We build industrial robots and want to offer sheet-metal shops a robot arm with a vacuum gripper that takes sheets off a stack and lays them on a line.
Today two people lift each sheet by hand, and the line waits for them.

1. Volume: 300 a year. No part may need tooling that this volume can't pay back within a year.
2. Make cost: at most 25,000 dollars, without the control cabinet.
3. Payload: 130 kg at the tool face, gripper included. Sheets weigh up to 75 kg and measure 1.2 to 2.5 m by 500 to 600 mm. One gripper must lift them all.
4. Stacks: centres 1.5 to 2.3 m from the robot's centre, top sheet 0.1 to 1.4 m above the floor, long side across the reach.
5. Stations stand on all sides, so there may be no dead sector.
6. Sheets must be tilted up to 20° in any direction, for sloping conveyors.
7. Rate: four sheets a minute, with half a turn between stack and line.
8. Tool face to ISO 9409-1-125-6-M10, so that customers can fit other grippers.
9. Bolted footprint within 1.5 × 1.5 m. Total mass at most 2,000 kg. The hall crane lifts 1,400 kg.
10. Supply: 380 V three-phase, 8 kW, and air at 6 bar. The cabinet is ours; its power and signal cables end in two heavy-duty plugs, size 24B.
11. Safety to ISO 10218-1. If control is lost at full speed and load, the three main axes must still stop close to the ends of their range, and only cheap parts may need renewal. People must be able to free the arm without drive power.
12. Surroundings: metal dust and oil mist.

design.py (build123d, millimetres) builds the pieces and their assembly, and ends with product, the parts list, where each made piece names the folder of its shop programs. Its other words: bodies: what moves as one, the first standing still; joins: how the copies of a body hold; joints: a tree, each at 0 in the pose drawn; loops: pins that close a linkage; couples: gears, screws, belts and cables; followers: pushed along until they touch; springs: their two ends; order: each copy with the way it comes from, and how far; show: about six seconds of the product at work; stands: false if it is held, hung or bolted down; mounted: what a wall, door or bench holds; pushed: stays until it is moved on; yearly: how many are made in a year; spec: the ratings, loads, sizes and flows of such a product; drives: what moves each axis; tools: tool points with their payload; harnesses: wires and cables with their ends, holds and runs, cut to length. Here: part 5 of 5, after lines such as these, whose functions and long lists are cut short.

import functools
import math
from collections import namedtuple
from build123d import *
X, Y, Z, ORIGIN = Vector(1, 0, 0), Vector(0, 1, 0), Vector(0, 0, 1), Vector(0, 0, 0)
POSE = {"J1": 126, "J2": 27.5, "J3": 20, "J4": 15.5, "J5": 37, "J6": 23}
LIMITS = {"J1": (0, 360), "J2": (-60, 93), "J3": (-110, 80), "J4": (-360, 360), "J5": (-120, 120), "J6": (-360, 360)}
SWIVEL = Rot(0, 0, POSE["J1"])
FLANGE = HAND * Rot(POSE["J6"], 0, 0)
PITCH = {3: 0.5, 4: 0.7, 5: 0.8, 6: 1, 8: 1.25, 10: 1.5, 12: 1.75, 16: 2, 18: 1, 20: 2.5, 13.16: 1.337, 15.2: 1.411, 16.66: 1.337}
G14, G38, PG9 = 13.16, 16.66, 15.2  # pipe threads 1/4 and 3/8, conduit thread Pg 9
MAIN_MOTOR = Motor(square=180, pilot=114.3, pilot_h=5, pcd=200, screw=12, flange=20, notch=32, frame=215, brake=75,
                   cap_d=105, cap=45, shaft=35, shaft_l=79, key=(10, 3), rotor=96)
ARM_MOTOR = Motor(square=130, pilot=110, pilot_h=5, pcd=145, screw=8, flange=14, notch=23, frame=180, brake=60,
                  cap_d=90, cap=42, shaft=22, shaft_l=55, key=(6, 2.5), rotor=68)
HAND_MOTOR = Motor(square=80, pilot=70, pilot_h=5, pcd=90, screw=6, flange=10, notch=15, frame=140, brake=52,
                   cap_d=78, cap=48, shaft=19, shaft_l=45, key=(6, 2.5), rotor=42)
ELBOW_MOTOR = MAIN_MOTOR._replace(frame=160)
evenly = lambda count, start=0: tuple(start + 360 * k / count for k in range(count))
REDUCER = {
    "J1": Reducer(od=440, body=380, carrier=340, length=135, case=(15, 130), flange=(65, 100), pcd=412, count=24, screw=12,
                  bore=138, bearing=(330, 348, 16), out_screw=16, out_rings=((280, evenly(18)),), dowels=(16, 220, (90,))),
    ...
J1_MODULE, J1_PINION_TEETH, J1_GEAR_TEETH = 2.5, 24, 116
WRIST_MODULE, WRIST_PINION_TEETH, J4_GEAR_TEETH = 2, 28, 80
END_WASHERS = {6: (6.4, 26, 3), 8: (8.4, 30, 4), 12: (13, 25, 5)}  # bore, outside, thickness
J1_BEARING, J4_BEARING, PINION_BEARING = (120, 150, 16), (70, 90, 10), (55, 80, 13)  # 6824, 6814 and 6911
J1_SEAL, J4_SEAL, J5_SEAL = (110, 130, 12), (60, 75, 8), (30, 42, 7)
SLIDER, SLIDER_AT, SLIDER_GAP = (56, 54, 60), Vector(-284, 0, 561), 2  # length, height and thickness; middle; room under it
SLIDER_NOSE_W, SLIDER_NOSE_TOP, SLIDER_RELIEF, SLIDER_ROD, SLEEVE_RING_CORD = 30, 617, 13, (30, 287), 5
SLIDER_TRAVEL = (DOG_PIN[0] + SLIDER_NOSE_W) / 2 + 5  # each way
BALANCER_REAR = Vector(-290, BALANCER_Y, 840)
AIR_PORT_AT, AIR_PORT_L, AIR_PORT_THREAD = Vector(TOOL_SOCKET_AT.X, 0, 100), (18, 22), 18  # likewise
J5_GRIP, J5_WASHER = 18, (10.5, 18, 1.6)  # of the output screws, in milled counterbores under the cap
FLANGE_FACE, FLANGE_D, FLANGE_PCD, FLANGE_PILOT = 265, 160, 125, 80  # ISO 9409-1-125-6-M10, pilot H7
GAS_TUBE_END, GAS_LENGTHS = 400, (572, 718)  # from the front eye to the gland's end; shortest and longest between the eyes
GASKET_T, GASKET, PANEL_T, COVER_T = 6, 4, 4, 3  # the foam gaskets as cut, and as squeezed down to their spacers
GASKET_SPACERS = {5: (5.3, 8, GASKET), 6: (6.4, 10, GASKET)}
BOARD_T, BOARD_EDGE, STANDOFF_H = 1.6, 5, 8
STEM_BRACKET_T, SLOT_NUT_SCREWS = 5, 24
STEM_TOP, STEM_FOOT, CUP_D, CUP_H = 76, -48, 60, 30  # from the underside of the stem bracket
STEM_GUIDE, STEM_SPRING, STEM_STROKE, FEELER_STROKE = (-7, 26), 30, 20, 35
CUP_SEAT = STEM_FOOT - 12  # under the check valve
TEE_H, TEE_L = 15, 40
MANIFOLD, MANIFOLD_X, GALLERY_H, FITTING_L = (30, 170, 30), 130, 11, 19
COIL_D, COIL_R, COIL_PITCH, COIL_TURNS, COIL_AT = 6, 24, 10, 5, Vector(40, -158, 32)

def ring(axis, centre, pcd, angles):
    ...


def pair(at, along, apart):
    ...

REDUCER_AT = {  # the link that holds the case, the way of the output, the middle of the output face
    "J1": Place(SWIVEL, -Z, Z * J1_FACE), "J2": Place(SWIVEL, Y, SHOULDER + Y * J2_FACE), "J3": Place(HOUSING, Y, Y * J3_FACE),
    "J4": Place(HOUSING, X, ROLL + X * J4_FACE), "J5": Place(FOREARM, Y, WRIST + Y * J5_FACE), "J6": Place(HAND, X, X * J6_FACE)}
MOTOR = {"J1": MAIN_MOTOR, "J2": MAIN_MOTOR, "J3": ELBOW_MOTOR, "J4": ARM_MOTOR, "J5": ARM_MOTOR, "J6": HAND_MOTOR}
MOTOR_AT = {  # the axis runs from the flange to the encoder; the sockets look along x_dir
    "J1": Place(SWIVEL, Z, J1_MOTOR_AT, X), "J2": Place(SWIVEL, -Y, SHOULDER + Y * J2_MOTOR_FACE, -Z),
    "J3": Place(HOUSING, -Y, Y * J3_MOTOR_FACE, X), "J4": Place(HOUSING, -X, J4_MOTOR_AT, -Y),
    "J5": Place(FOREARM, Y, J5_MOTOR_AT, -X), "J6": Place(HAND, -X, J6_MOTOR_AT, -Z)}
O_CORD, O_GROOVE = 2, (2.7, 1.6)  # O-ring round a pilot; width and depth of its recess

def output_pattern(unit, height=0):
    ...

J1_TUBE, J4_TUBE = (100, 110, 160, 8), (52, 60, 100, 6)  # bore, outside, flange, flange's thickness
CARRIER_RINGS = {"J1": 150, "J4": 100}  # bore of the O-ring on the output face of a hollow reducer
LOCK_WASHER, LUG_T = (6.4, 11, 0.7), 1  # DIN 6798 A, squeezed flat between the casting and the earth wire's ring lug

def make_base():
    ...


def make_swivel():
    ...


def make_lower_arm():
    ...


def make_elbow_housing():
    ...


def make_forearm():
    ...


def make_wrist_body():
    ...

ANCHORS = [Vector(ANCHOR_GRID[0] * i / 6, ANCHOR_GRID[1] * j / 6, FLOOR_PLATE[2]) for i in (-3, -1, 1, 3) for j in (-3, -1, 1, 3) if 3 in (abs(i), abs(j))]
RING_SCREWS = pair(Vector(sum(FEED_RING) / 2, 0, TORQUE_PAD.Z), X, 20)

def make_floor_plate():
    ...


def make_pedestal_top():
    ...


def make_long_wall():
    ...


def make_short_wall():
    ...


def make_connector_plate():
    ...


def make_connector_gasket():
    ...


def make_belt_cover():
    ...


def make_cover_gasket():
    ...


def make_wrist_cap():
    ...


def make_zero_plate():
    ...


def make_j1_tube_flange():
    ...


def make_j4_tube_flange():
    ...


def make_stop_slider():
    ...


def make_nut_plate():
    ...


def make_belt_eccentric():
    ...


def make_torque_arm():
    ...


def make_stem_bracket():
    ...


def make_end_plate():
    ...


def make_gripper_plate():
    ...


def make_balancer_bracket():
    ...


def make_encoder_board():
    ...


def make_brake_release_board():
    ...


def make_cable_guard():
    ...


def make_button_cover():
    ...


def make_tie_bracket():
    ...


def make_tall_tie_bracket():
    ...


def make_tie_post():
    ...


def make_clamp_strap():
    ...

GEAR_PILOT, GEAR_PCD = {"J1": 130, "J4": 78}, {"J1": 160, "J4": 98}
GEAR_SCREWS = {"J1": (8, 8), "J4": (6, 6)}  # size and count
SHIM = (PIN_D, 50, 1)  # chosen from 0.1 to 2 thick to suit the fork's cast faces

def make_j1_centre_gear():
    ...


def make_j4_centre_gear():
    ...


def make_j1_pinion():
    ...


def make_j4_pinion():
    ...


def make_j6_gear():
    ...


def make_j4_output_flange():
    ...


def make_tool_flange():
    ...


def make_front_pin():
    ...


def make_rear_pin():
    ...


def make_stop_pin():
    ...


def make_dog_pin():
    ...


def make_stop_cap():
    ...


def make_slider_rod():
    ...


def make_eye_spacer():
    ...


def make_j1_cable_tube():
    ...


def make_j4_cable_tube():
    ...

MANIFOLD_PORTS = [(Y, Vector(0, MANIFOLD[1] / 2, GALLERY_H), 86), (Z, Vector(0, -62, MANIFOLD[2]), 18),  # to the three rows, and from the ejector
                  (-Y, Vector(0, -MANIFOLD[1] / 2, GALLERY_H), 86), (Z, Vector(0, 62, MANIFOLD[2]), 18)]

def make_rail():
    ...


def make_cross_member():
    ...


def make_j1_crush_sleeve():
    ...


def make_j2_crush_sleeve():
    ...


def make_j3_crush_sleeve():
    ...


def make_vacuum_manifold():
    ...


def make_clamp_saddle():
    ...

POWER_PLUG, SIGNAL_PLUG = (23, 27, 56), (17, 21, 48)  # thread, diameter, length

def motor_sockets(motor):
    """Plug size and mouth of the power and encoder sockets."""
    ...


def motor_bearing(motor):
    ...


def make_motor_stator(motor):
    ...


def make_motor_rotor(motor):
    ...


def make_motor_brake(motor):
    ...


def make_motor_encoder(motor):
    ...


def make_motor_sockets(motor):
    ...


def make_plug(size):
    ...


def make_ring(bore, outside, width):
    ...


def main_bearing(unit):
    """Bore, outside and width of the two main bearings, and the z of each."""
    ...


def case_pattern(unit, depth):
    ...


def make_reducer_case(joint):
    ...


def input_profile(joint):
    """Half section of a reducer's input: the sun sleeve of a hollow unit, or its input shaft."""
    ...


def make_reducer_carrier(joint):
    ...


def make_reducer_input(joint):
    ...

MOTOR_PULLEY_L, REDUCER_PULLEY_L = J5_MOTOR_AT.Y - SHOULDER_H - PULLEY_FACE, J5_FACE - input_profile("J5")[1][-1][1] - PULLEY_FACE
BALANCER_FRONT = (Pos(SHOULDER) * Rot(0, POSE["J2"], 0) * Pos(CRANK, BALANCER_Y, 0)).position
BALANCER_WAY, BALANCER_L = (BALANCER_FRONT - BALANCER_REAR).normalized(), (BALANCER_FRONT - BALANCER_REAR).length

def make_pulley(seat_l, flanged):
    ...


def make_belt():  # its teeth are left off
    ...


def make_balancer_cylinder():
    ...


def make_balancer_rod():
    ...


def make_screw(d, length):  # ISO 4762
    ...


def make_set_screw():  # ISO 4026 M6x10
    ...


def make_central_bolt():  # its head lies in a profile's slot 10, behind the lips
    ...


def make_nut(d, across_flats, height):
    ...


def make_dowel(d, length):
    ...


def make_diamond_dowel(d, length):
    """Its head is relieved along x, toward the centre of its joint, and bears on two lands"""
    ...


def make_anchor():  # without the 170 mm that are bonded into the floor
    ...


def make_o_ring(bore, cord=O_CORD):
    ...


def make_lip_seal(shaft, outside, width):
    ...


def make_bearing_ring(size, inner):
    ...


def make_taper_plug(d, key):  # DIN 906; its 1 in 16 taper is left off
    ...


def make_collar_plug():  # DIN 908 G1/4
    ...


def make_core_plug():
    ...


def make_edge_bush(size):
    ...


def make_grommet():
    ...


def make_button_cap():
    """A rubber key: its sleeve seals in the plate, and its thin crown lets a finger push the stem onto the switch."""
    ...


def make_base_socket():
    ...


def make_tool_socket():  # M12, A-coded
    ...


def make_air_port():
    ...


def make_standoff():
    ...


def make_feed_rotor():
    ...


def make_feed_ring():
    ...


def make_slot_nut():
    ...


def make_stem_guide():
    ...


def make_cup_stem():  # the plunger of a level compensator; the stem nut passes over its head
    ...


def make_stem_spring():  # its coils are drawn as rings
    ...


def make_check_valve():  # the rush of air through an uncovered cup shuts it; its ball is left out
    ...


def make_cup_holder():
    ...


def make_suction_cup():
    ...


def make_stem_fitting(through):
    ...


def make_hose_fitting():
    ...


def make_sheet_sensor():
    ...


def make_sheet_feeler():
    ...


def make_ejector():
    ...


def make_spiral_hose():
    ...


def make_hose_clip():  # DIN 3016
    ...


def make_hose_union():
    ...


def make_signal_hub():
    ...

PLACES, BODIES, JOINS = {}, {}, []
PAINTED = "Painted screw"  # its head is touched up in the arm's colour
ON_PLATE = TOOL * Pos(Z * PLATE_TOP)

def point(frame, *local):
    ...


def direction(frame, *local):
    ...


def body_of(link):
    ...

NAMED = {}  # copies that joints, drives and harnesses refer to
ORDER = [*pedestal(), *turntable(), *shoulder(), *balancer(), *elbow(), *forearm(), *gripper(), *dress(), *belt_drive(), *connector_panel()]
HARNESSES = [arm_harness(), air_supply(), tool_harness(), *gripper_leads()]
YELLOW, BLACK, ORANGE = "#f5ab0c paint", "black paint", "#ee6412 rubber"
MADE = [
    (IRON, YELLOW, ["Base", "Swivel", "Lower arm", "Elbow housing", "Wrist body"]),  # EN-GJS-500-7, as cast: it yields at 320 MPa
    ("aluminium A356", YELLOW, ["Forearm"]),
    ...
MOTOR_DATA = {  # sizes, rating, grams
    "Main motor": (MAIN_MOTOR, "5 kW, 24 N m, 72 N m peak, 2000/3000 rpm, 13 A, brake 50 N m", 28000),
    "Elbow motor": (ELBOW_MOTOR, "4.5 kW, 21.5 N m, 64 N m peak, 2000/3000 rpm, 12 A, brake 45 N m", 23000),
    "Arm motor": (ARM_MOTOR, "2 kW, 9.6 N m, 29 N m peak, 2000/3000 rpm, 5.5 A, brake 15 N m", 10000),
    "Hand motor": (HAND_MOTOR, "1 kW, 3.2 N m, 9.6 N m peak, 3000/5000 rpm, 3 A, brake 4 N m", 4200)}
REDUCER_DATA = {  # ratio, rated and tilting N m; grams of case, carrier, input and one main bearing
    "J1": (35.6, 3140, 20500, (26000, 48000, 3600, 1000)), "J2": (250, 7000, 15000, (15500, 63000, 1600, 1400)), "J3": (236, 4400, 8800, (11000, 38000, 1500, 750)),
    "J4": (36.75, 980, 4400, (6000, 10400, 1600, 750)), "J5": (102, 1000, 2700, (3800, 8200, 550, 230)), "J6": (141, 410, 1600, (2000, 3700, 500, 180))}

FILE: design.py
# The level forearm with 130 kg tilts J4 with 2.4 kN m at rest and 3.8 kN m in a hard start, so this reducer has roller bearings.
# J2's size is set by tilt: the balancer alone gives 6.4 to 8.0 kN m, and with J1's peak torque at full reach and load it is 14.2.
# Motor torque x ratio x 0.85 (0.83 with a first stage), or the reducer's rating if that is less, rounded down.
# With 130 kg, weight asks 7.5 kN m of J2 at 45 degrees and 9.2 at 90; the balancer takes 3.5 and 5.5. That leaves the drive at most 4.1 kN m
# from -20 to 93 degrees, and 5.3 kN m only with the full load stretched out backward over its head.
DRIVE_DATA = {"J1": (3100, 7800, 77), "J2": (5100, 12000, 63), "J3": (4300, 10700, 63),
              "J4": (830, 2400, 136), "J5": (810, 2400, 148), "J6": (370, 1000, 200)}  # N m rated and peak, degrees a second


def bought(name, material, finish, grams, *threads, **more):
    return {"bought": name, "material": material, "finish": finish, "grams": round(grams, 1), **({"threads": list(threads)} if threads else {}), **more}


def thread(d, start, way, length, male=False, pitch=None):
    return {"male": male, "d": d, "pitch": pitch or PITCH[d], "from": list(start), "to": list(start + way * length)}


def motor_pieces(name):
    motor, rating, grams = MOTOR_DATA[name]
    sold = f"AC servo motor, {motor.square} mm flange, 400 V, {rating}, with sealed shaft, 24 V brake coil and multi-turn absolute encoder"
    return {f"{name} stator": bought(sold, "steel", BLACK, 0.56 * grams),
            f"{name} rotor": bought(sold, "steel", "bright steel", 0.24 * grams, thread(motor.screw, -Z * motor.shaft_l, Z, 2.5 * motor.screw)),
            f"{name} brake": bought(sold, "steel", BLACK, 0.15 * grams), f"{name} encoder": bought(sold, "aluminium", BLACK, 0.02 * grams),
            f"{name} bearing": bought(sold, "bearing steel", "ground steel", 0.01 * grams),
            f"{name} sockets": bought(sold, "zinc", "nickel", 0.01 * grams, *[thread(size[0], mouth, Z, 10, True, 1) for size, mouth in motor_sockets(motor)])}


def reducer_pieces(joint):
    unit, (ratio, torque, tilting, grams), (inside, steps) = REDUCER[joint], REDUCER_DATA[joint], input_profile(joint)
    bearings = "tapered roller" if joint == "J4" else "angular contact"
    sold = f"sealed two-stage cycloidal reducer {unit.od} mm{', hollow' * bool(inside)}, {ratio} to 1, {torque} N m, with {bearings} main bearings for {tilting} N m of tilt"
    case, carrier, drive = [], [thread(unit.out_screw, p, -Z, 2 * unit.out_screw) for p in output_pattern(unit)], []
    if joint == "J2":
        case, carrier = [thread(unit.screw, p, Z, unit.flange[1] - unit.flange[0]) for p in case_pattern(unit, unit.flange[1])], []
    elif inside:
        screw, count = GEAR_SCREWS[joint]
        drive = [thread(screw, p, Z, 10) for p in ring(Z, -Z * steps[2][2], GEAR_PCD[joint], evenly(count))]
    elif joint != "J3":
        drive = [thread(MOTOR[joint].screw, -Z * steps[-1][2], Z, 2.5 * MOTOR[joint].screw)]
    return {f"{joint} reducer case": bought(sold, "alloy steel", "blackened steel" if joint == "J6" else YELLOW, grams[0], *case),
            f"{joint} reducer carrier": bought(sold, "alloy steel", "grey steel", grams[1], *carrier),
            f"{joint} reducer input": bought(sold, "alloy steel", "ground steel", grams[2], *drive),
            f"{joint} main bearing": bought(sold, "bearing steel", "ground steel", grams[3])}


GAS_SPRING = "nitrogen gas spring balancer, rod 50, 40 kN at 205 bar extended, 52 kN compressed, stroke 146, eyes 40 with plain bearings"
COMPENSATOR = "level compensator M16x1.5, stroke 20, G1/4, spring 6 to 20 N"
SHEET_SENSOR = "sheet contact sensor M16x1.5 with sprung feeler, stroke 35, 24 V 0.2 W, PNP"
PULLEY = "timing pulley HTD 8M, 30 teeth, 20 mm belt, bore 22, keyway"
FEED_THROUGH = "rotary feed-through for ISO 9409-1-125, air swivel and 8-way slip ring"
CUP = "vacuum suction cup 60 mm, bell, polyurethane, G1/4 male, 140 N at -0.6 bar"
PIECES = {
    **{name: {"folder": name.lower().replace(" ", "_"), "material": material, "finish": finish} for material, finish, names in MADE for name in names},
    **{piece: entry for name in MOTOR_DATA for piece, entry in motor_pieces(name).items()},
    **{piece: entry for joint in REDUCER for piece, entry in reducer_pieces(joint).items()},
    **{name: {"bought": name.replace("Screw", "ISO4762"), "finish": "blackened steel"} for name in PLACES if name.startswith("Screw M")},
    **{name: {"bought": name.replace(PAINTED, "ISO4762"), "finish": YELLOW} for name in PLACES if name.startswith(PAINTED)},
    **{name: {"bought": name.replace("Dowel", "ISO2338")} for name in PLACES if name.startswith("Dowel")},
    **{f"Diamond dowel {size}": bought(f"diamond locating dowel pin {size}, hardened, with press-fit shank", "steel", "ground steel", grams)
       for size, grams in (("8x20", 6), ("10x20", 9), ("12x60", 40), ("16x40", 47))},
    **{name: {"bought": f"{name.replace('O ring', 'ORING')}x{O_CORD}", "material": "rubber NBR"} for name in PLACES if name.startswith("O ring")},
    **{f"{name} bearing {side} ring": bought("ball bearing {}, {} x {} x {}".format(number, *size), "bearing steel", "ground steel", grams) for side in ("inner", "outer")
       for name, number, size, grams in (("J1 sleeve", 6824, J1_BEARING, 280), ("J4 sleeve", 6814, J4_BEARING, 70), ("Pinion", 6911, PINION_BEARING, 92))},
    **{name: bought("rotary shaft seal {} x {} x {}, type A, NBR".format(*size), "rubber NBR", "black rubber", size[1] * 0.6)
       for name, size in (("J1 tube seal", J1_SEAL), ("J4 tube seal", J4_SEAL), ("J5 input seal", J5_SEAL))},
    "Washer M20": {"bought": "ISO7089 M20", "finish": "blackened steel"}, "Washer M10": {"bought": "ISO7089 M10", "finish": YELLOW}, "Set screw": {"bought": "ISO4026 M6x10"},
    **{f"End washer M{d}": bought("shaft end washer {} x {} x {}, hardened".format(*size), "steel", "blackened steel", 15) for d, size in END_WASHERS.items()},
    **{f"{joint} edge bush": bought(f"edge protection bush for conduit tube {size[1]} mm", "rubber", "black rubber", size[1] / 9) for joint, size in (("J1", J1_TUBE), ("J4", J4_TUBE))},
    **{f"Gasket spacer M{d}": bought("spacer sleeve {} x {} x {}".format(*size), "steel", "zinc steel", 1.2) for d, size in GASKET_SPACERS.items()},
    "Shim ring": bought("shim ring DIN988 {} x {} x {}".format(*SHIM), "steel", "bright steel", 5.5),
    "Central bolt": bought("central bolt M12x30 for profile, slot 10", "steel", "zinc steel", 32, thread(12, -Z * 6, -Z, 24, True)),
    "Earth screw": {"bought": "ISO4762 M6x10"}, "Stem nut": {"bought": "ISO4035 M16x1.5"}, "Nut M6": {"bought": "ISO4032 M6"},
    "Anchor": bought("bonded anchor M20 with nut and washer", "steel", "zinc steel", 300),
    **{name: bought(f"taper screw plug DIN906 {size}, with sealant on its thread", "steel", "zinc steel", grams, thread(d, ORIGIN, -Z, 9, True))
       for name, size, d, grams in (("Screw plug", "R1/4", G14, 8), ("Drain plug", "R3/8", G38, 13))},
    "Painted plug": bought("screw plug DIN908 G1/4", "steel", YELLOW, 14, thread(G14, ORIGIN, -Z, 10, True)),
    "Sleeve ring": {"bought": f"ORING {SLIDER_ROD[0]}x{SLEEVE_RING_CORD}", "material": "rubber NBR"},
    "Hardened washer": bought("hardened washer ISO7092, 300 HV, {} x {} x {}".format(*J5_WASHER), "steel", "blackened steel", 2.1),
    "Air port": bought("push-in bulkhead union M18x1, 10 mm tube", "brass", "nickel", 55, thread(AIR_PORT_THREAD, ORIGIN, -Z, AIR_PORT_L[1] - 3, True)),
    "Grommet": bought("sleeve grommet for a 28 mm hole", "rubber", "black rubber", 4),
    "Button cap": bought("sealing rubber key for a tact switch, hole 6 mm", "rubber", "black rubber", 0.3, flexible=True),
    "Lock washer": bought("serrated lock washer DIN6798 A M6", "steel", "zinc steel", 0.4),
    "Core plug": bought("push-in hole plug 70 mm", "rubber", "#f5ab0c rubber", 18),
    "Plug M23": bought("servo power plug M23, 8 poles (1, PE, 3, 4, A to D), 630 V 28 A", "zinc", "nickel", 110, thread(23, ORIGIN, -Z, 10, pitch=1)),
    "Plug M17": bought("servo plug M17, 8 poles, coded for power or encoder", "zinc", "nickel", 55, thread(17, ORIGIN, -Z, 10, pitch=1)),
    "Base socket": bought("heavy-duty bulkhead socket, size 24B, 46 crimp contacts, 500 V 16 A", "aluminium", "grey paint", 380),
    "Tool socket": bought("panel socket M12, 8 poles, 30 V 2 A, Pg 9", "brass", "nickel", 22, thread(PG9, ORIGIN, -Z, 9, True)),
    "Standoff": bought("hexagon standoff M3 x 8, male and female", "brass", "nickel", 1.6, thread(3, ORIGIN, -Z, PANEL_T, True), thread(3, Z * STANDOFF_H, -Z, 6)),
    "Motor pulley": bought(f"{PULLEY}, flanged, long hub", "steel", "blackened steel", 1000), "Belt pulley": bought(PULLEY, "steel", "blackened steel", 750),
    "Toothed belt": bought("timing belt HTD 800-8M-20, 100 teeth", "rubber", "black rubber", 90),
    "Balancer cylinder": bought(GAS_SPRING, "steel", BLACK, 10000), "Balancer rod": bought(GAS_SPRING, "steel", "chrome", 7300),
    "Feed rotor": bought(FEED_THROUGH, "aluminium", BLACK, 4200),
    "Feed ring": bought(FEED_THROUGH, "aluminium", BLACK, 1500, *[thread(5, Vector(p.Z, 0, -p.X), -X, 12) for p in RING_SCREWS]),
    "Slot nut": bought("T-slot nut for profile, slot 10, 2 x M8", "steel", "zinc steel", 35, *[thread(8, p, -Z, 11) for p in pair(Z * 3.5, X, SLOT_NUT_SCREWS)]),
    "Stem guide": bought(COMPENSATOR, "brass", "nickel", 45, thread(16, ORIGIN, Z, STEM_GUIDE[1], True, 1.5)),
    "Cup stem": bought(COMPENSATOR, "steel", "nickel", 85, thread(G14, Z * STEM_FOOT, Z, 9), thread(10, Z * STEM_TOP, -Z, 9, pitch=1)),
    "Stem spring": bought(COMPENSATOR, "spring steel", "bright steel", 4),
    "Check valve": bought("vacuum check valve G1/4, shuts at 20 l/min", "aluminium", "aluminium", 8, thread(G14, ORIGIN, Z, 8, True), thread(G14, Z * (CUP_SEAT - STEM_FOOT), Z, 10)),
    "Cup holder": bought(CUP, "aluminium", "aluminium", 12, thread(G14, ORIGIN, Z, 9, True)), "Suction cup": bought(CUP, "TPU", ORANGE, 30),
    "Stem tee": bought("push-in tee M10x1, 8 mm tube, swivelling", "brass", "nickel", 22, thread(10, ORIGIN, -Z, 7, True, 1)),
    "Stem elbow": bought("push-in elbow M10x1, 8 mm tube, swivelling", "brass", "nickel", 17, thread(10, ORIGIN, -Z, 7, True, 1)),
    "Hose fitting": bought("push-in fitting G1/4, 8 mm tube", "brass", "nickel", 20, thread(G14, ORIGIN, -Z, 8, True)),
    "Sheet sensor": bought(SHEET_SENSOR, "brass", "nickel", 70, thread(16, ORIGIN, Z, 30, True, 1.5)), "Sheet feeler": bought(SHEET_SENSOR, "steel", "nickel", 40),
    "Ejector": bought("compact vacuum ejector, 24 V 3 W, with suction and blow-off valves, non-return valve, filter and vacuum switch", "aluminium", BLACK, 420),
    "Spiral hose": bought("polyurethane spiral hose 6 x 4", "TPU", "#e0261c plastic", 20, flexible=True, tube=COIL_D),
    "Hose clip": bought("hose clip DIN3016, 10 mm, for M6", "steel", "zinc steel", 4),
    "Hose union": bought("push-in union for 10 mm tube, with fixing lug for M6", "brass", "nickel", 40),
    "Signal hub": bought("sensor and valve distributor M8, 24 V", "PA6", "black plastic", 160),
}

# ================================================================ joints and drives
CHAIN = {"J1": ("ground", "swivel", Z), "J2": ("swivel", "lower arm", Y), "J3": ("lower arm", "elbow", Y),
         "J4": ("elbow", "forearm", X), "J5": ("forearm", "wrist", Y), "J6": ("wrist", "tool", X)}
FIRST_STAGE = {"J1": (["J1 pinion-1", "J1 centre gear-1"], J1_GEAR_TEETH / J1_PINION_TEETH),
               "J4": (["J4 pinion-1", "J4 centre gear-1"], J4_GEAR_TEETH / WRIST_PINION_TEETH), "J6": (["J6 gear-2", "J6 gear-1"], 1)}


def hinge(name, on, frame, at, axis, moves=None, **more):
    return {"name": name, "type": "hinge", "on": on, "moves": moves or name, "at": point(frame, at), "axis": direction(frame, axis), **more}


def slide(name, on, frame, axis, stroke, **more):
    return {"name": name, "type": "slide", "on": on, "moves": name, "at": point(frame, ORIGIN), "axis": direction(frame, axis), "range": [0, stroke], **more}


def drive_train(joint):
    """The hinges of an axis, its reducer's input and its rotor, and the couples between them."""
    on, moves, axis = CHAIN[joint]
    link, at, rotor = REDUCER_AT[joint].link, REDUCER_AT[joint].at, f"{joint} rotor"
    fast = rotor if joint in ("J2", "J3") else f"{joint} input"
    hinges = [hinge(joint, on, link, at, axis, moves, range=[limit - POSE[joint] for limit in LIMITS[joint]]), hinge(fast, body_of(link), link, at, axis)]
    couples = [{"follows": fast, "drive": joint, "ratio": REDUCER_DATA[joint][0], "between": [f"{joint} reducer input-1", f"{joint} reducer carrier-1"], "unit": True}]
    if fast != rotor:
        hinges.append(hinge(rotor, body_of(link), link, MOTOR_AT[joint].at, axis))
        stage = {"between": FIRST_STAGE[joint][0], "ratio": -FIRST_STAGE[joint][1]} if joint in FIRST_STAGE else {"between": ["Motor pulley-1", "Belt pulley-1"], "belt": "Toothed belt-1"}
        couples.append({"follows": rotor, "drive": fast, **stage})
    return hinges, couples


def level(j1, j2, j3, j6):
    """The move to these angles, with the cups level."""
    angles = {"J1": j1, "J2": j2, "J3": j3, "J4": 0, "J5": 90 - j2 - j3, "J6": j6}
    return {joint: angle - POSE[joint] for joint, angle in angles.items()}


def vacuum_flows():
    """From a cup up its stem, and from each row's fitting through a manifold; hoses join the two."""
    top = NAMED["row", 1, 0][-1][1]
    *rows, ejector = [point(ON_PLATE, X * MANIFOLD_X + at + axis * (FITTING_L - 2)) for axis, at, _ in MANIFOLD_PORTS]
    ways = [(point(top, Z * (CUP_SEAT - STEM_TOP - 18)), point(top, 2 - TEE_L / 2, 0, TEE_H)), *[(row, ejector) for row in rows]]
    return [{"of": "air", "bar": 0.6, "in": start, "out": finish, "bore": 4} for start, finish in ways]


def copies(name, piece):
    return [place * piece for place in PLACES[name]]


if __name__ == "__main__":
    assembly = Compound(children=[
        *copies("Floor plate", make_floor_plate()),  # Floor plate
        *copies("Short wall", make_short_wall()),  # Short wall
        *copies("Long wall", make_long_wall()),  # Long wall
        *copies("Pedestal top", make_pedestal_top()),  # Pedestal top
        *copies("Swivel", make_swivel()),  # Swivel
        *copies("J2 crush sleeve", make_j2_crush_sleeve()),  # J2 crush sleeve
        *copies("J3 crush sleeve", make_j3_crush_sleeve()),  # J3 crush sleeve
        *copies("Stop cap", make_stop_cap()),  # Stop cap
        *copies("Dog pin", make_dog_pin()),  # Dog pin
        *copies("J1 centre gear", make_j1_centre_gear()),  # J1 centre gear
        *copies("Base", make_base()),  # Base
        *copies("J1 crush sleeve", make_j1_crush_sleeve()),  # J1 crush sleeve
        *copies("Stop slider", make_stop_slider()),  # Stop slider
        *copies("Slider rod", make_slider_rod()),  # Slider rod
        *copies("J1 cable tube", make_j1_cable_tube()),  # J1 cable tube
        *copies("J1 tube flange", make_j1_tube_flange()),  # J1 tube flange
        *copies("Tall tie bracket", make_tall_tie_bracket()),  # Tall tie bracket
        *copies("Tie bracket", make_tie_bracket()),  # Tie bracket
        *copies("Zero plate", make_zero_plate()),  # Zero plate
        *copies("J1 pinion", make_j1_pinion()),  # J1 pinion
        *copies("Lower arm", make_lower_arm()),  # Lower arm
        *copies("Stop pin", make_stop_pin()),  # Stop pin
        *copies("Eye spacer", make_eye_spacer()),  # Eye spacer
        *copies("Front pin", make_front_pin()),  # Front pin
        *copies("Rear pin", make_rear_pin()),  # Rear pin
        *copies("Balancer bracket", make_balancer_bracket()),  # Balancer bracket
        *copies("Elbow housing", make_elbow_housing()),  # Elbow housing
        *copies("J4 centre gear", make_j4_centre_gear()),  # J4 centre gear
        *copies("J4 output flange", make_j4_output_flange()),  # J4 output flange
        *copies("J4 cable tube", make_j4_cable_tube()),  # J4 cable tube
        *copies("J4 tube flange", make_j4_tube_flange()),  # J4 tube flange
        *copies("J4 pinion", make_j4_pinion()),  # J4 pinion
        *copies("Forearm", make_forearm()),  # Forearm
        *copies("Tie post", make_tie_post()),  # Tie post
        *copies("Wrist body", make_wrist_body()),  # Wrist body
        *copies("Wrist cap", make_wrist_cap()),  # Wrist cap
        *copies("J6 gear", make_j6_gear()),  # J6 gear
        *copies("Tool flange", make_tool_flange()),  # Tool flange
        *copies("Rail", make_rail()),  # Rail
        *copies("Cross member", make_cross_member()),  # Cross member
        *copies("Stem bracket", make_stem_bracket()),  # Stem bracket
        *copies("End plate", make_end_plate()),  # End plate
        *copies("Gripper plate", make_gripper_plate()),  # Gripper plate
        *copies("Vacuum manifold", make_vacuum_manifold()),  # Vacuum manifold
        *copies("Torque arm", make_torque_arm()),  # Torque arm
        *copies("Clamp saddle", make_clamp_saddle()),  # Clamp saddle
        *copies("Clamp strap", make_clamp_strap()),  # Clamp strap
        *copies("Cable guard", make_cable_guard()),  # Cable guard
        *copies("Nut plate", make_nut_plate()),  # Nut plate
        *copies("Belt eccentric", make_belt_eccentric()),  # Belt eccentric
        *copies("Cover gasket", make_cover_gasket()),  # Cover gasket
        *copies("Belt cover", make_belt_cover()),  # Belt cover
        *copies("Connector plate", make_connector_plate()),  # Connector plate
        *copies("Encoder board", make_encoder_board()),  # Encoder board
        *copies("Brake release board", make_brake_release_board()),  # Brake release board
        *copies("Connector gasket", make_connector_gasket()),  # Connector gasket
        *copies("Button cover", make_button_cover()),  # Button cover
        *copies("Anchor", make_anchor()),  # Anchor
        *copies("Dowel 16x40", make_dowel(16, 40)),  # Dowel 16x40
        *copies("Diamond dowel 16x40", make_diamond_dowel(16, 40)),  # Diamond dowel 16x40
        *copies("Screw plug", make_taper_plug(G14, 7)),  # Screw plug
        *copies("Drain plug", make_taper_plug(G38, 8)),  # Drain plug
        *copies("J1 sleeve bearing outer ring", make_bearing_ring(J1_BEARING, inner=False)),  # J1 sleeve bearing outer ring
        *copies("J1 sleeve bearing inner ring", make_bearing_ring(J1_BEARING, inner=True)),  # J1 sleeve bearing inner ring
        *copies("J1 tube seal", make_lip_seal(*J1_SEAL)),  # J1 tube seal
        *copies("O ring 380", make_o_ring(REDUCER["J1"].body)),  # O ring 380
        *copies("J1 reducer case", make_reducer_case("J1")),  # J1 reducer case
        *copies("J1 reducer carrier", make_reducer_carrier("J1")),  # J1 reducer carrier
        *copies("J1 reducer input", make_reducer_input("J1")),  # J1 reducer input
        *copies("J1 main bearing", make_ring(*main_bearing(REDUCER["J1"])[0])),  # J1 main bearing
        *copies("O ring 150", make_o_ring(CARRIER_RINGS["J1"])),  # O ring 150
        *copies("O ring 110", make_o_ring(ARM_MOTOR.pilot)),  # O ring 110
        *copies("J1 edge bush", make_edge_bush(J1_TUBE)),  # J1 edge bush
        *copies("Lock washer", make_ring(*LOCK_WASHER)),  # Lock washer
        *copies("Earth screw", make_screw(6, 10)),  # Earth screw
        *copies("Washer M20", make_ring(21, 37, 3)),  # Washer M20
        *copies("O ring 114", make_o_ring(MAIN_MOTOR.pilot)),  # O ring 114
        *copies("Main motor stator", make_motor_stator(MAIN_MOTOR)),  # Main motor stator
        *copies("Main motor brake", make_motor_brake(MAIN_MOTOR)),  # Main motor brake
        *copies("Main motor encoder", make_motor_encoder(MAIN_MOTOR)),  # Main motor encoder
        *copies("Main motor sockets", make_motor_sockets(MAIN_MOTOR)),  # Main motor sockets
        *copies("Main motor rotor", make_motor_rotor(MAIN_MOTOR)),  # Main motor rotor
        *copies("Main motor bearing", make_ring(*motor_bearing(MAIN_MOTOR))),  # Main motor bearing
        *copies("Pinion bearing outer ring", make_bearing_ring(PINION_BEARING, inner=False)),  # Pinion bearing outer ring
        *copies("Pinion bearing inner ring", make_bearing_ring(PINION_BEARING, inner=True)),  # Pinion bearing inner ring
        *copies("End washer M12", make_ring(*END_WASHERS[12])),  # End washer M12
        *copies("Plug M23", make_plug(POWER_PLUG)),  # Plug M23
        *copies("Plug M17", make_plug(SIGNAL_PLUG)),  # Plug M17
        *copies("Painted plug", make_collar_plug()),  # Painted plug
        *copies("Core plug", make_core_plug()),  # Core plug
        *copies("Sleeve ring", make_o_ring(SLIDER_ROD[0], SLEEVE_RING_CORD)),  # Sleeve ring
        *copies("J2 reducer case", make_reducer_case("J2")),  # J2 reducer case
        *copies("J2 reducer carrier", make_reducer_carrier("J2")),  # J2 reducer carrier
        *copies("J2 reducer input", make_reducer_input("J2")),  # J2 reducer input
        *copies("J2 main bearing", make_ring(*main_bearing(REDUCER["J2"])[0])),  # J2 main bearing
        *copies("O ring 345", make_o_ring(REDUCER["J2"].body)),  # O ring 345
        *copies("Balancer cylinder", make_balancer_cylinder()),  # Balancer cylinder
        *copies("Balancer rod", make_balancer_rod()),  # Balancer rod
        *copies("Shim ring", make_ring(*SHIM)),  # Shim ring
        *copies("J4 sleeve bearing outer ring", make_bearing_ring(J4_BEARING, inner=False)),  # J4 sleeve bearing outer ring
        *copies("J4 sleeve bearing inner ring", make_bearing_ring(J4_BEARING, inner=True)),  # J4 sleeve bearing inner ring
        *copies("J4 tube seal", make_lip_seal(*J4_SEAL)),  # J4 tube seal
        *copies("O ring 204", make_o_ring(REDUCER["J4"].body)),  # O ring 204
        *copies("J4 reducer case", make_reducer_case("J4")),  # J4 reducer case
        *copies("J4 reducer carrier", make_reducer_carrier("J4")),  # J4 reducer carrier
        *copies("J4 reducer input", make_reducer_input("J4")),  # J4 reducer input
        *copies("J4 main bearing", make_ring(*main_bearing(REDUCER["J4"])[0])),  # J4 main bearing
        *copies("O ring 100", make_o_ring(CARRIER_RINGS["J4"])),  # O ring 100
        *copies("O ring 60", make_o_ring(J4_TUBE[1])),  # O ring 60
        *copies("J4 edge bush", make_edge_bush(J4_TUBE)),  # J4 edge bush
        *copies("Diamond dowel 8x20", make_diamond_dowel(8, 20)),  # Diamond dowel 8x20
        *copies("Arm motor stator", make_motor_stator(ARM_MOTOR)),  # Arm motor stator
        *copies("Arm motor brake", make_motor_brake(ARM_MOTOR)),  # Arm motor brake
        *copies("Arm motor encoder", make_motor_encoder(ARM_MOTOR)),  # Arm motor encoder
        *copies("Arm motor sockets", make_motor_sockets(ARM_MOTOR)),  # Arm motor sockets
        *copies("Arm motor rotor", make_motor_rotor(ARM_MOTOR)),  # Arm motor rotor
        *copies("Arm motor bearing", make_ring(*motor_bearing(ARM_MOTOR))),  # Arm motor bearing
        *copies("End washer M8", make_ring(*END_WASHERS[8])),  # End washer M8
        *copies("O ring 276", make_o_ring(REDUCER["J3"].body)),  # O ring 276
        *copies("J3 reducer case", make_reducer_case("J3")),  # J3 reducer case
        *copies("J3 reducer carrier", make_reducer_carrier("J3")),  # J3 reducer carrier
        *copies("J3 reducer input", make_reducer_input("J3")),  # J3 reducer input
        *copies("J3 main bearing", make_ring(*main_bearing(REDUCER["J3"])[0])),  # J3 main bearing
        *copies("Elbow motor stator", make_motor_stator(ELBOW_MOTOR)),  # Elbow motor stator
        *copies("Elbow motor brake", make_motor_brake(ELBOW_MOTOR)),  # Elbow motor brake
        *copies("Elbow motor encoder", make_motor_encoder(ELBOW_MOTOR)),  # Elbow motor encoder
        *copies("Elbow motor sockets", make_motor_sockets(ELBOW_MOTOR)),  # Elbow motor sockets
        *copies("Elbow motor rotor", make_motor_rotor(ELBOW_MOTOR)),  # Elbow motor rotor
        *copies("Elbow motor bearing", make_ring(*motor_bearing(ELBOW_MOTOR))),  # Elbow motor bearing
        *copies("Diamond dowel 12x60", make_diamond_dowel(12, 60)),  # Diamond dowel 12x60
        *copies("Tool socket", make_tool_socket()),  # Tool socket
        *copies("Air port", make_air_port()),  # Air port
        *copies("Grommet", make_grommet()),  # Grommet
        *copies("J5 input seal", make_lip_seal(*J5_SEAL)),  # J5 input seal
        *copies("O ring 170", make_o_ring(REDUCER["J5"].body)),  # O ring 170
        *copies("J5 reducer case", make_reducer_case("J5")),  # J5 reducer case
        *copies("J5 reducer carrier", make_reducer_carrier("J5")),  # J5 reducer carrier
        *copies("J5 reducer input", make_reducer_input("J5")),  # J5 reducer input
        *copies("J5 main bearing", make_ring(*main_bearing(REDUCER["J5"])[0])),  # J5 main bearing
        *copies("O ring 134", make_o_ring(REDUCER["J6"].body)),  # O ring 134
        *copies("J6 reducer case", make_reducer_case("J6")),  # J6 reducer case
        *copies("J6 reducer carrier", make_reducer_carrier("J6")),  # J6 reducer carrier
        *copies("J6 reducer input", make_reducer_input("J6")),  # J6 reducer input
        *copies("J6 main bearing", make_ring(*main_bearing(REDUCER["J6"])[0])),  # J6 main bearing
        *copies("End washer M6", make_ring(*END_WASHERS[6])),  # End washer M6
        *copies("O ring 70", make_o_ring(HAND_MOTOR.pilot)),  # O ring 70
        *copies("Hand motor stator", make_motor_stator(HAND_MOTOR)),  # Hand motor stator
        *copies("Hand motor brake", make_motor_brake(HAND_MOTOR)),  # Hand motor brake
        *copies("Hand motor encoder", make_motor_encoder(HAND_MOTOR)),  # Hand motor encoder
        *copies("Hand motor sockets", make_motor_sockets(HAND_MOTOR)),  # Hand motor sockets
        *copies("Hand motor rotor", make_motor_rotor(HAND_MOTOR)),  # Hand motor rotor
        *copies("Hand motor bearing", make_ring(*motor_bearing(HAND_MOTOR))),  # Hand motor bearing
        *copies("Dowel 10x20", make_dowel(10, 20)),  # Dowel 10x20
        *copies("Diamond dowel 10x20", make_diamond_dowel(10, 20)),  # Diamond dowel 10x20
        *copies("Central bolt", make_central_bolt()),  # Central bolt
        *copies("Slot nut", make_slot_nut()),  # Slot nut
        *copies("Cup stem", make_cup_stem()),  # Cup stem
        *copies("Stem guide", make_stem_guide()),  # Stem guide
        *copies("Stem spring", make_stem_spring()),  # Stem spring
        *copies("Check valve", make_check_valve()),  # Check valve
        *copies("Sheet sensor", make_sheet_sensor()),  # Sheet sensor
        *copies("Sheet feeler", make_sheet_feeler()),  # Sheet feeler
        *copies("Stem nut", make_nut(16, 24, 8)),  # Stem nut

        *copies("Cup holder", make_cup_holder()),  # Cup holder
        *copies("Suction cup", make_suction_cup()),  # Suction cup
        *copies("Stem tee", make_stem_fitting(through=True)),  # Stem tee
        *copies("Stem elbow", make_stem_fitting(through=False)),  # Stem elbow
        *copies("Hose fitting", make_hose_fitting()),  # Hose fitting
        *copies("Ejector", make_ejector()),  # Ejector
        *copies("Signal hub", make_signal_hub()),  # Signal hub
        *copies("Feed rotor", make_feed_rotor()),  # Feed rotor
        *copies("Feed ring", make_feed_ring()),  # Feed ring
        *copies("Spiral hose", make_spiral_hose()),  # Spiral hose
        *copies("Hose clip", make_hose_clip()),  # Hose clip
        *copies("Hose union", make_hose_union()),  # Hose union
        *copies("Nut M6", make_nut(6, 10, 5.2)),  # Nut M6
        *copies("Washer M10", make_ring(10.5, 20, 2)),  # Washer M10
        *copies("Hardened washer", make_ring(*J5_WASHER)),  # Hardened washer
        *copies("Motor pulley", make_pulley(MOTOR_PULLEY_L, flanged=True)),  # Motor pulley
        *copies("Belt pulley", make_pulley(REDUCER_PULLEY_L, flanged=False)),  # Belt pulley
        *copies("Set screw", make_set_screw()),  # Set screw
        *copies("Toothed belt", make_belt()),  # Toothed belt
        *copies("Gasket spacer M5", make_ring(*GASKET_SPACERS[5])),  # Gasket spacer M5
        *copies("Base socket", make_base_socket()),  # Base socket
        *copies("Standoff", make_standoff()),  # Standoff
        *copies("Gasket spacer M6", make_ring(*GASKET_SPACERS[6])),  # Gasket spacer M6
        *copies("Button cap", make_button_cap()),  # Button cap
        *copies("Screw M3x6", make_screw(3, 6)),  # Screw M3x6
        *copies("Screw M4x6", make_screw(4, 6)),  # Screw M4x6
        *copies("Screw M4x8", make_screw(4, 8)),  # Screw M4x8
        *copies("Screw M4x10", make_screw(4, 10)),  # Screw M4x10
        *copies("Screw M4x16", make_screw(4, 16)),  # Screw M4x16
        *copies("Screw M4x40", make_screw(4, 40)),  # Screw M4x40
        *copies("Screw M5x10", make_screw(5, 10)),  # Screw M5x10
        *copies("Screw M5x16", make_screw(5, 16)),  # Screw M5x16
        *copies("Screw M5x20", make_screw(5, 20)),  # Screw M5x20
        *copies("Screw M6x12", make_screw(6, 12)),  # Screw M6x12
        *copies("Screw M6x16", make_screw(6, 16)),  # Screw M6x16
        *copies("Screw M6x20", make_screw(6, 20)),  # Screw M6x20
        *copies("Screw M6x30", make_screw(6, 30)),  # Screw M6x30
        *copies("Screw M6x35", make_screw(6, 35)),  # Screw M6x35
        *copies("Screw M6x50", make_screw(6, 50)),  # Screw M6x50
        *copies("Screw M8x16", make_screw(8, 16)),  # Screw M8x16
        *copies("Screw M8x20", make_screw(8, 20)),  # Screw M8x20
        *copies("Screw M8x25", make_screw(8, 25)),  # Screw M8x25
        *copies("Screw M8x30", make_screw(8, 30)),  # Screw M8x30
        *copies("Painted screw M8x40", make_screw(8, 40)),  # Painted screw M8x40
        *copies("Screw M8x55", make_screw(8, 55)),  # Screw M8x55
        *copies("Screw M10x35", make_screw(10, 35)),  # Screw M10x35
        *copies("Screw M10x40", make_screw(10, 40)),  # Screw M10x40
        *copies("Painted screw M10x40", make_screw(10, 40)),  # Painted screw M10x40
        *copies("Screw M10x130", make_screw(10, 130)),  # Screw M10x130
        *copies("Screw M12x35", make_screw(12, 35)),  # Screw M12x35
        *copies("Painted screw M12x45", make_screw(12, 45)),  # Painted screw M12x45
        *copies("Screw M12x55", make_screw(12, 55)),  # Screw M12x55
        *copies("Painted screw M12x55", make_screw(12, 55)),  # Painted screw M12x55
        *copies("Painted screw M12x80", make_screw(12, 80)),  # Painted screw M12x80
        *copies("Screw M12x120", make_screw(12, 120)),  # Screw M12x120
        *copies("Painted screw M16x50", make_screw(16, 50)),  # Painted screw M16x50
        *copies("Screw M16x55", make_screw(16, 55)),  # Screw M16x55
        *copies("Screw M16x120", make_screw(16, 120)),  # Screw M16x120
        *copies("Screw M20x70", make_screw(20, 70)),  # Screw M20x70
    ])

product = {
    "name": "Six-axis sheet-handling robot with suction beam",
    "yearly": 300,
    "pieces": PIECES,
    "bodies": BODIES,
    "joins": JOINS,
    "joints": [*[entry for joint in CHAIN for entry in drive_train(joint)[0]],
               hinge("balancer swing", "swivel", SWIVEL, BALANCER_REAR, Y, "balancer rod"),
               {"name": "balancer stroke", "type": "slide", "on": "balancer rod", "moves": "balancer cylinder", "at": point(SWIVEL, BALANCER_FRONT - BALANCER_WAY * GAS_TUBE_END),
                "axis": direction(SWIVEL, BALANCER_WAY), "range": [length - BALANCER_L for length in GAS_LENGTHS]},
               slide("stop slider", "ground", Pos(SLIDER_AT - Y * SLIDER_TRAVEL), Y, 2 * SLIDER_TRAVEL),
               *[slide(cup, "tool", place, Z, STEM_STROKE) for cup, place in NAMED["stems"].items()],
               slide("feeler", "tool", NAMED["sensor"] * Pos(-Z * 30), Z, FEELER_STROKE, holds_by="load")],
    "followers": [{"joint": "stop slider", "between": ["Stop slider-1", "Dog pin-1"], "pushed": True}],
    "springs": [{"copy": f"Stem spring-{k}", "from": [cup, point(place, Z * (STEM_GUIDE[0] - STEM_SPRING))], "to": ["tool", point(place, Z * STEM_GUIDE[0])]}
                for k, (cup, place) in enumerate(NAMED["stems"].items(), 1)],
    "loops": [{"between": ["balancer cylinder", "lower arm"], "at": point(SWIVEL, BALANCER_FRONT), "axis": direction(SWIVEL, Y)}],
    "couples": [entry for joint in CHAIN for entry in drive_train(joint)[1]],
    "drives": [{"joint": joint, "by": [NAMED["stator", joint], NAMED["rotor", joint]], "rated": rated, "peak": peak, "speed": speed, "brake": True}
               for joint, (rated, peak, speed) in DRIVE_DATA.items()],
    "tools": [{"on": "Tool flange-1", "at": point(FLANGE, X * FLANGE_FACE), "payload_kg": 130}],
    "harnesses": HARNESSES,
    "order": ORDER,
    "show": [{"move": level(126, 36, 22, 36), "seconds": 1},  # down onto the stack
             {"move": {joint: 0 for joint in POSE}, "seconds": 0.7},  # peel the top sheet off
             {"move": level(126, 15, 5, 36), "seconds": 0.8},
             {"move": level(310, 15, 5, 40), "seconds": 2.6},
             {"move": level(310, 38, 12, 130), "seconds": 1.2}],  # turn it and lay it on the conveyor
    "stands": False,
    "mounted": ["Floor plate-1", *[f"Anchor-{k + 1}" for k in range(len(ANCHORS))]],
    "spec": {"grams": 1600000, "volts": 380, "watts": 8000, "flows": vacuum_flows()},
}
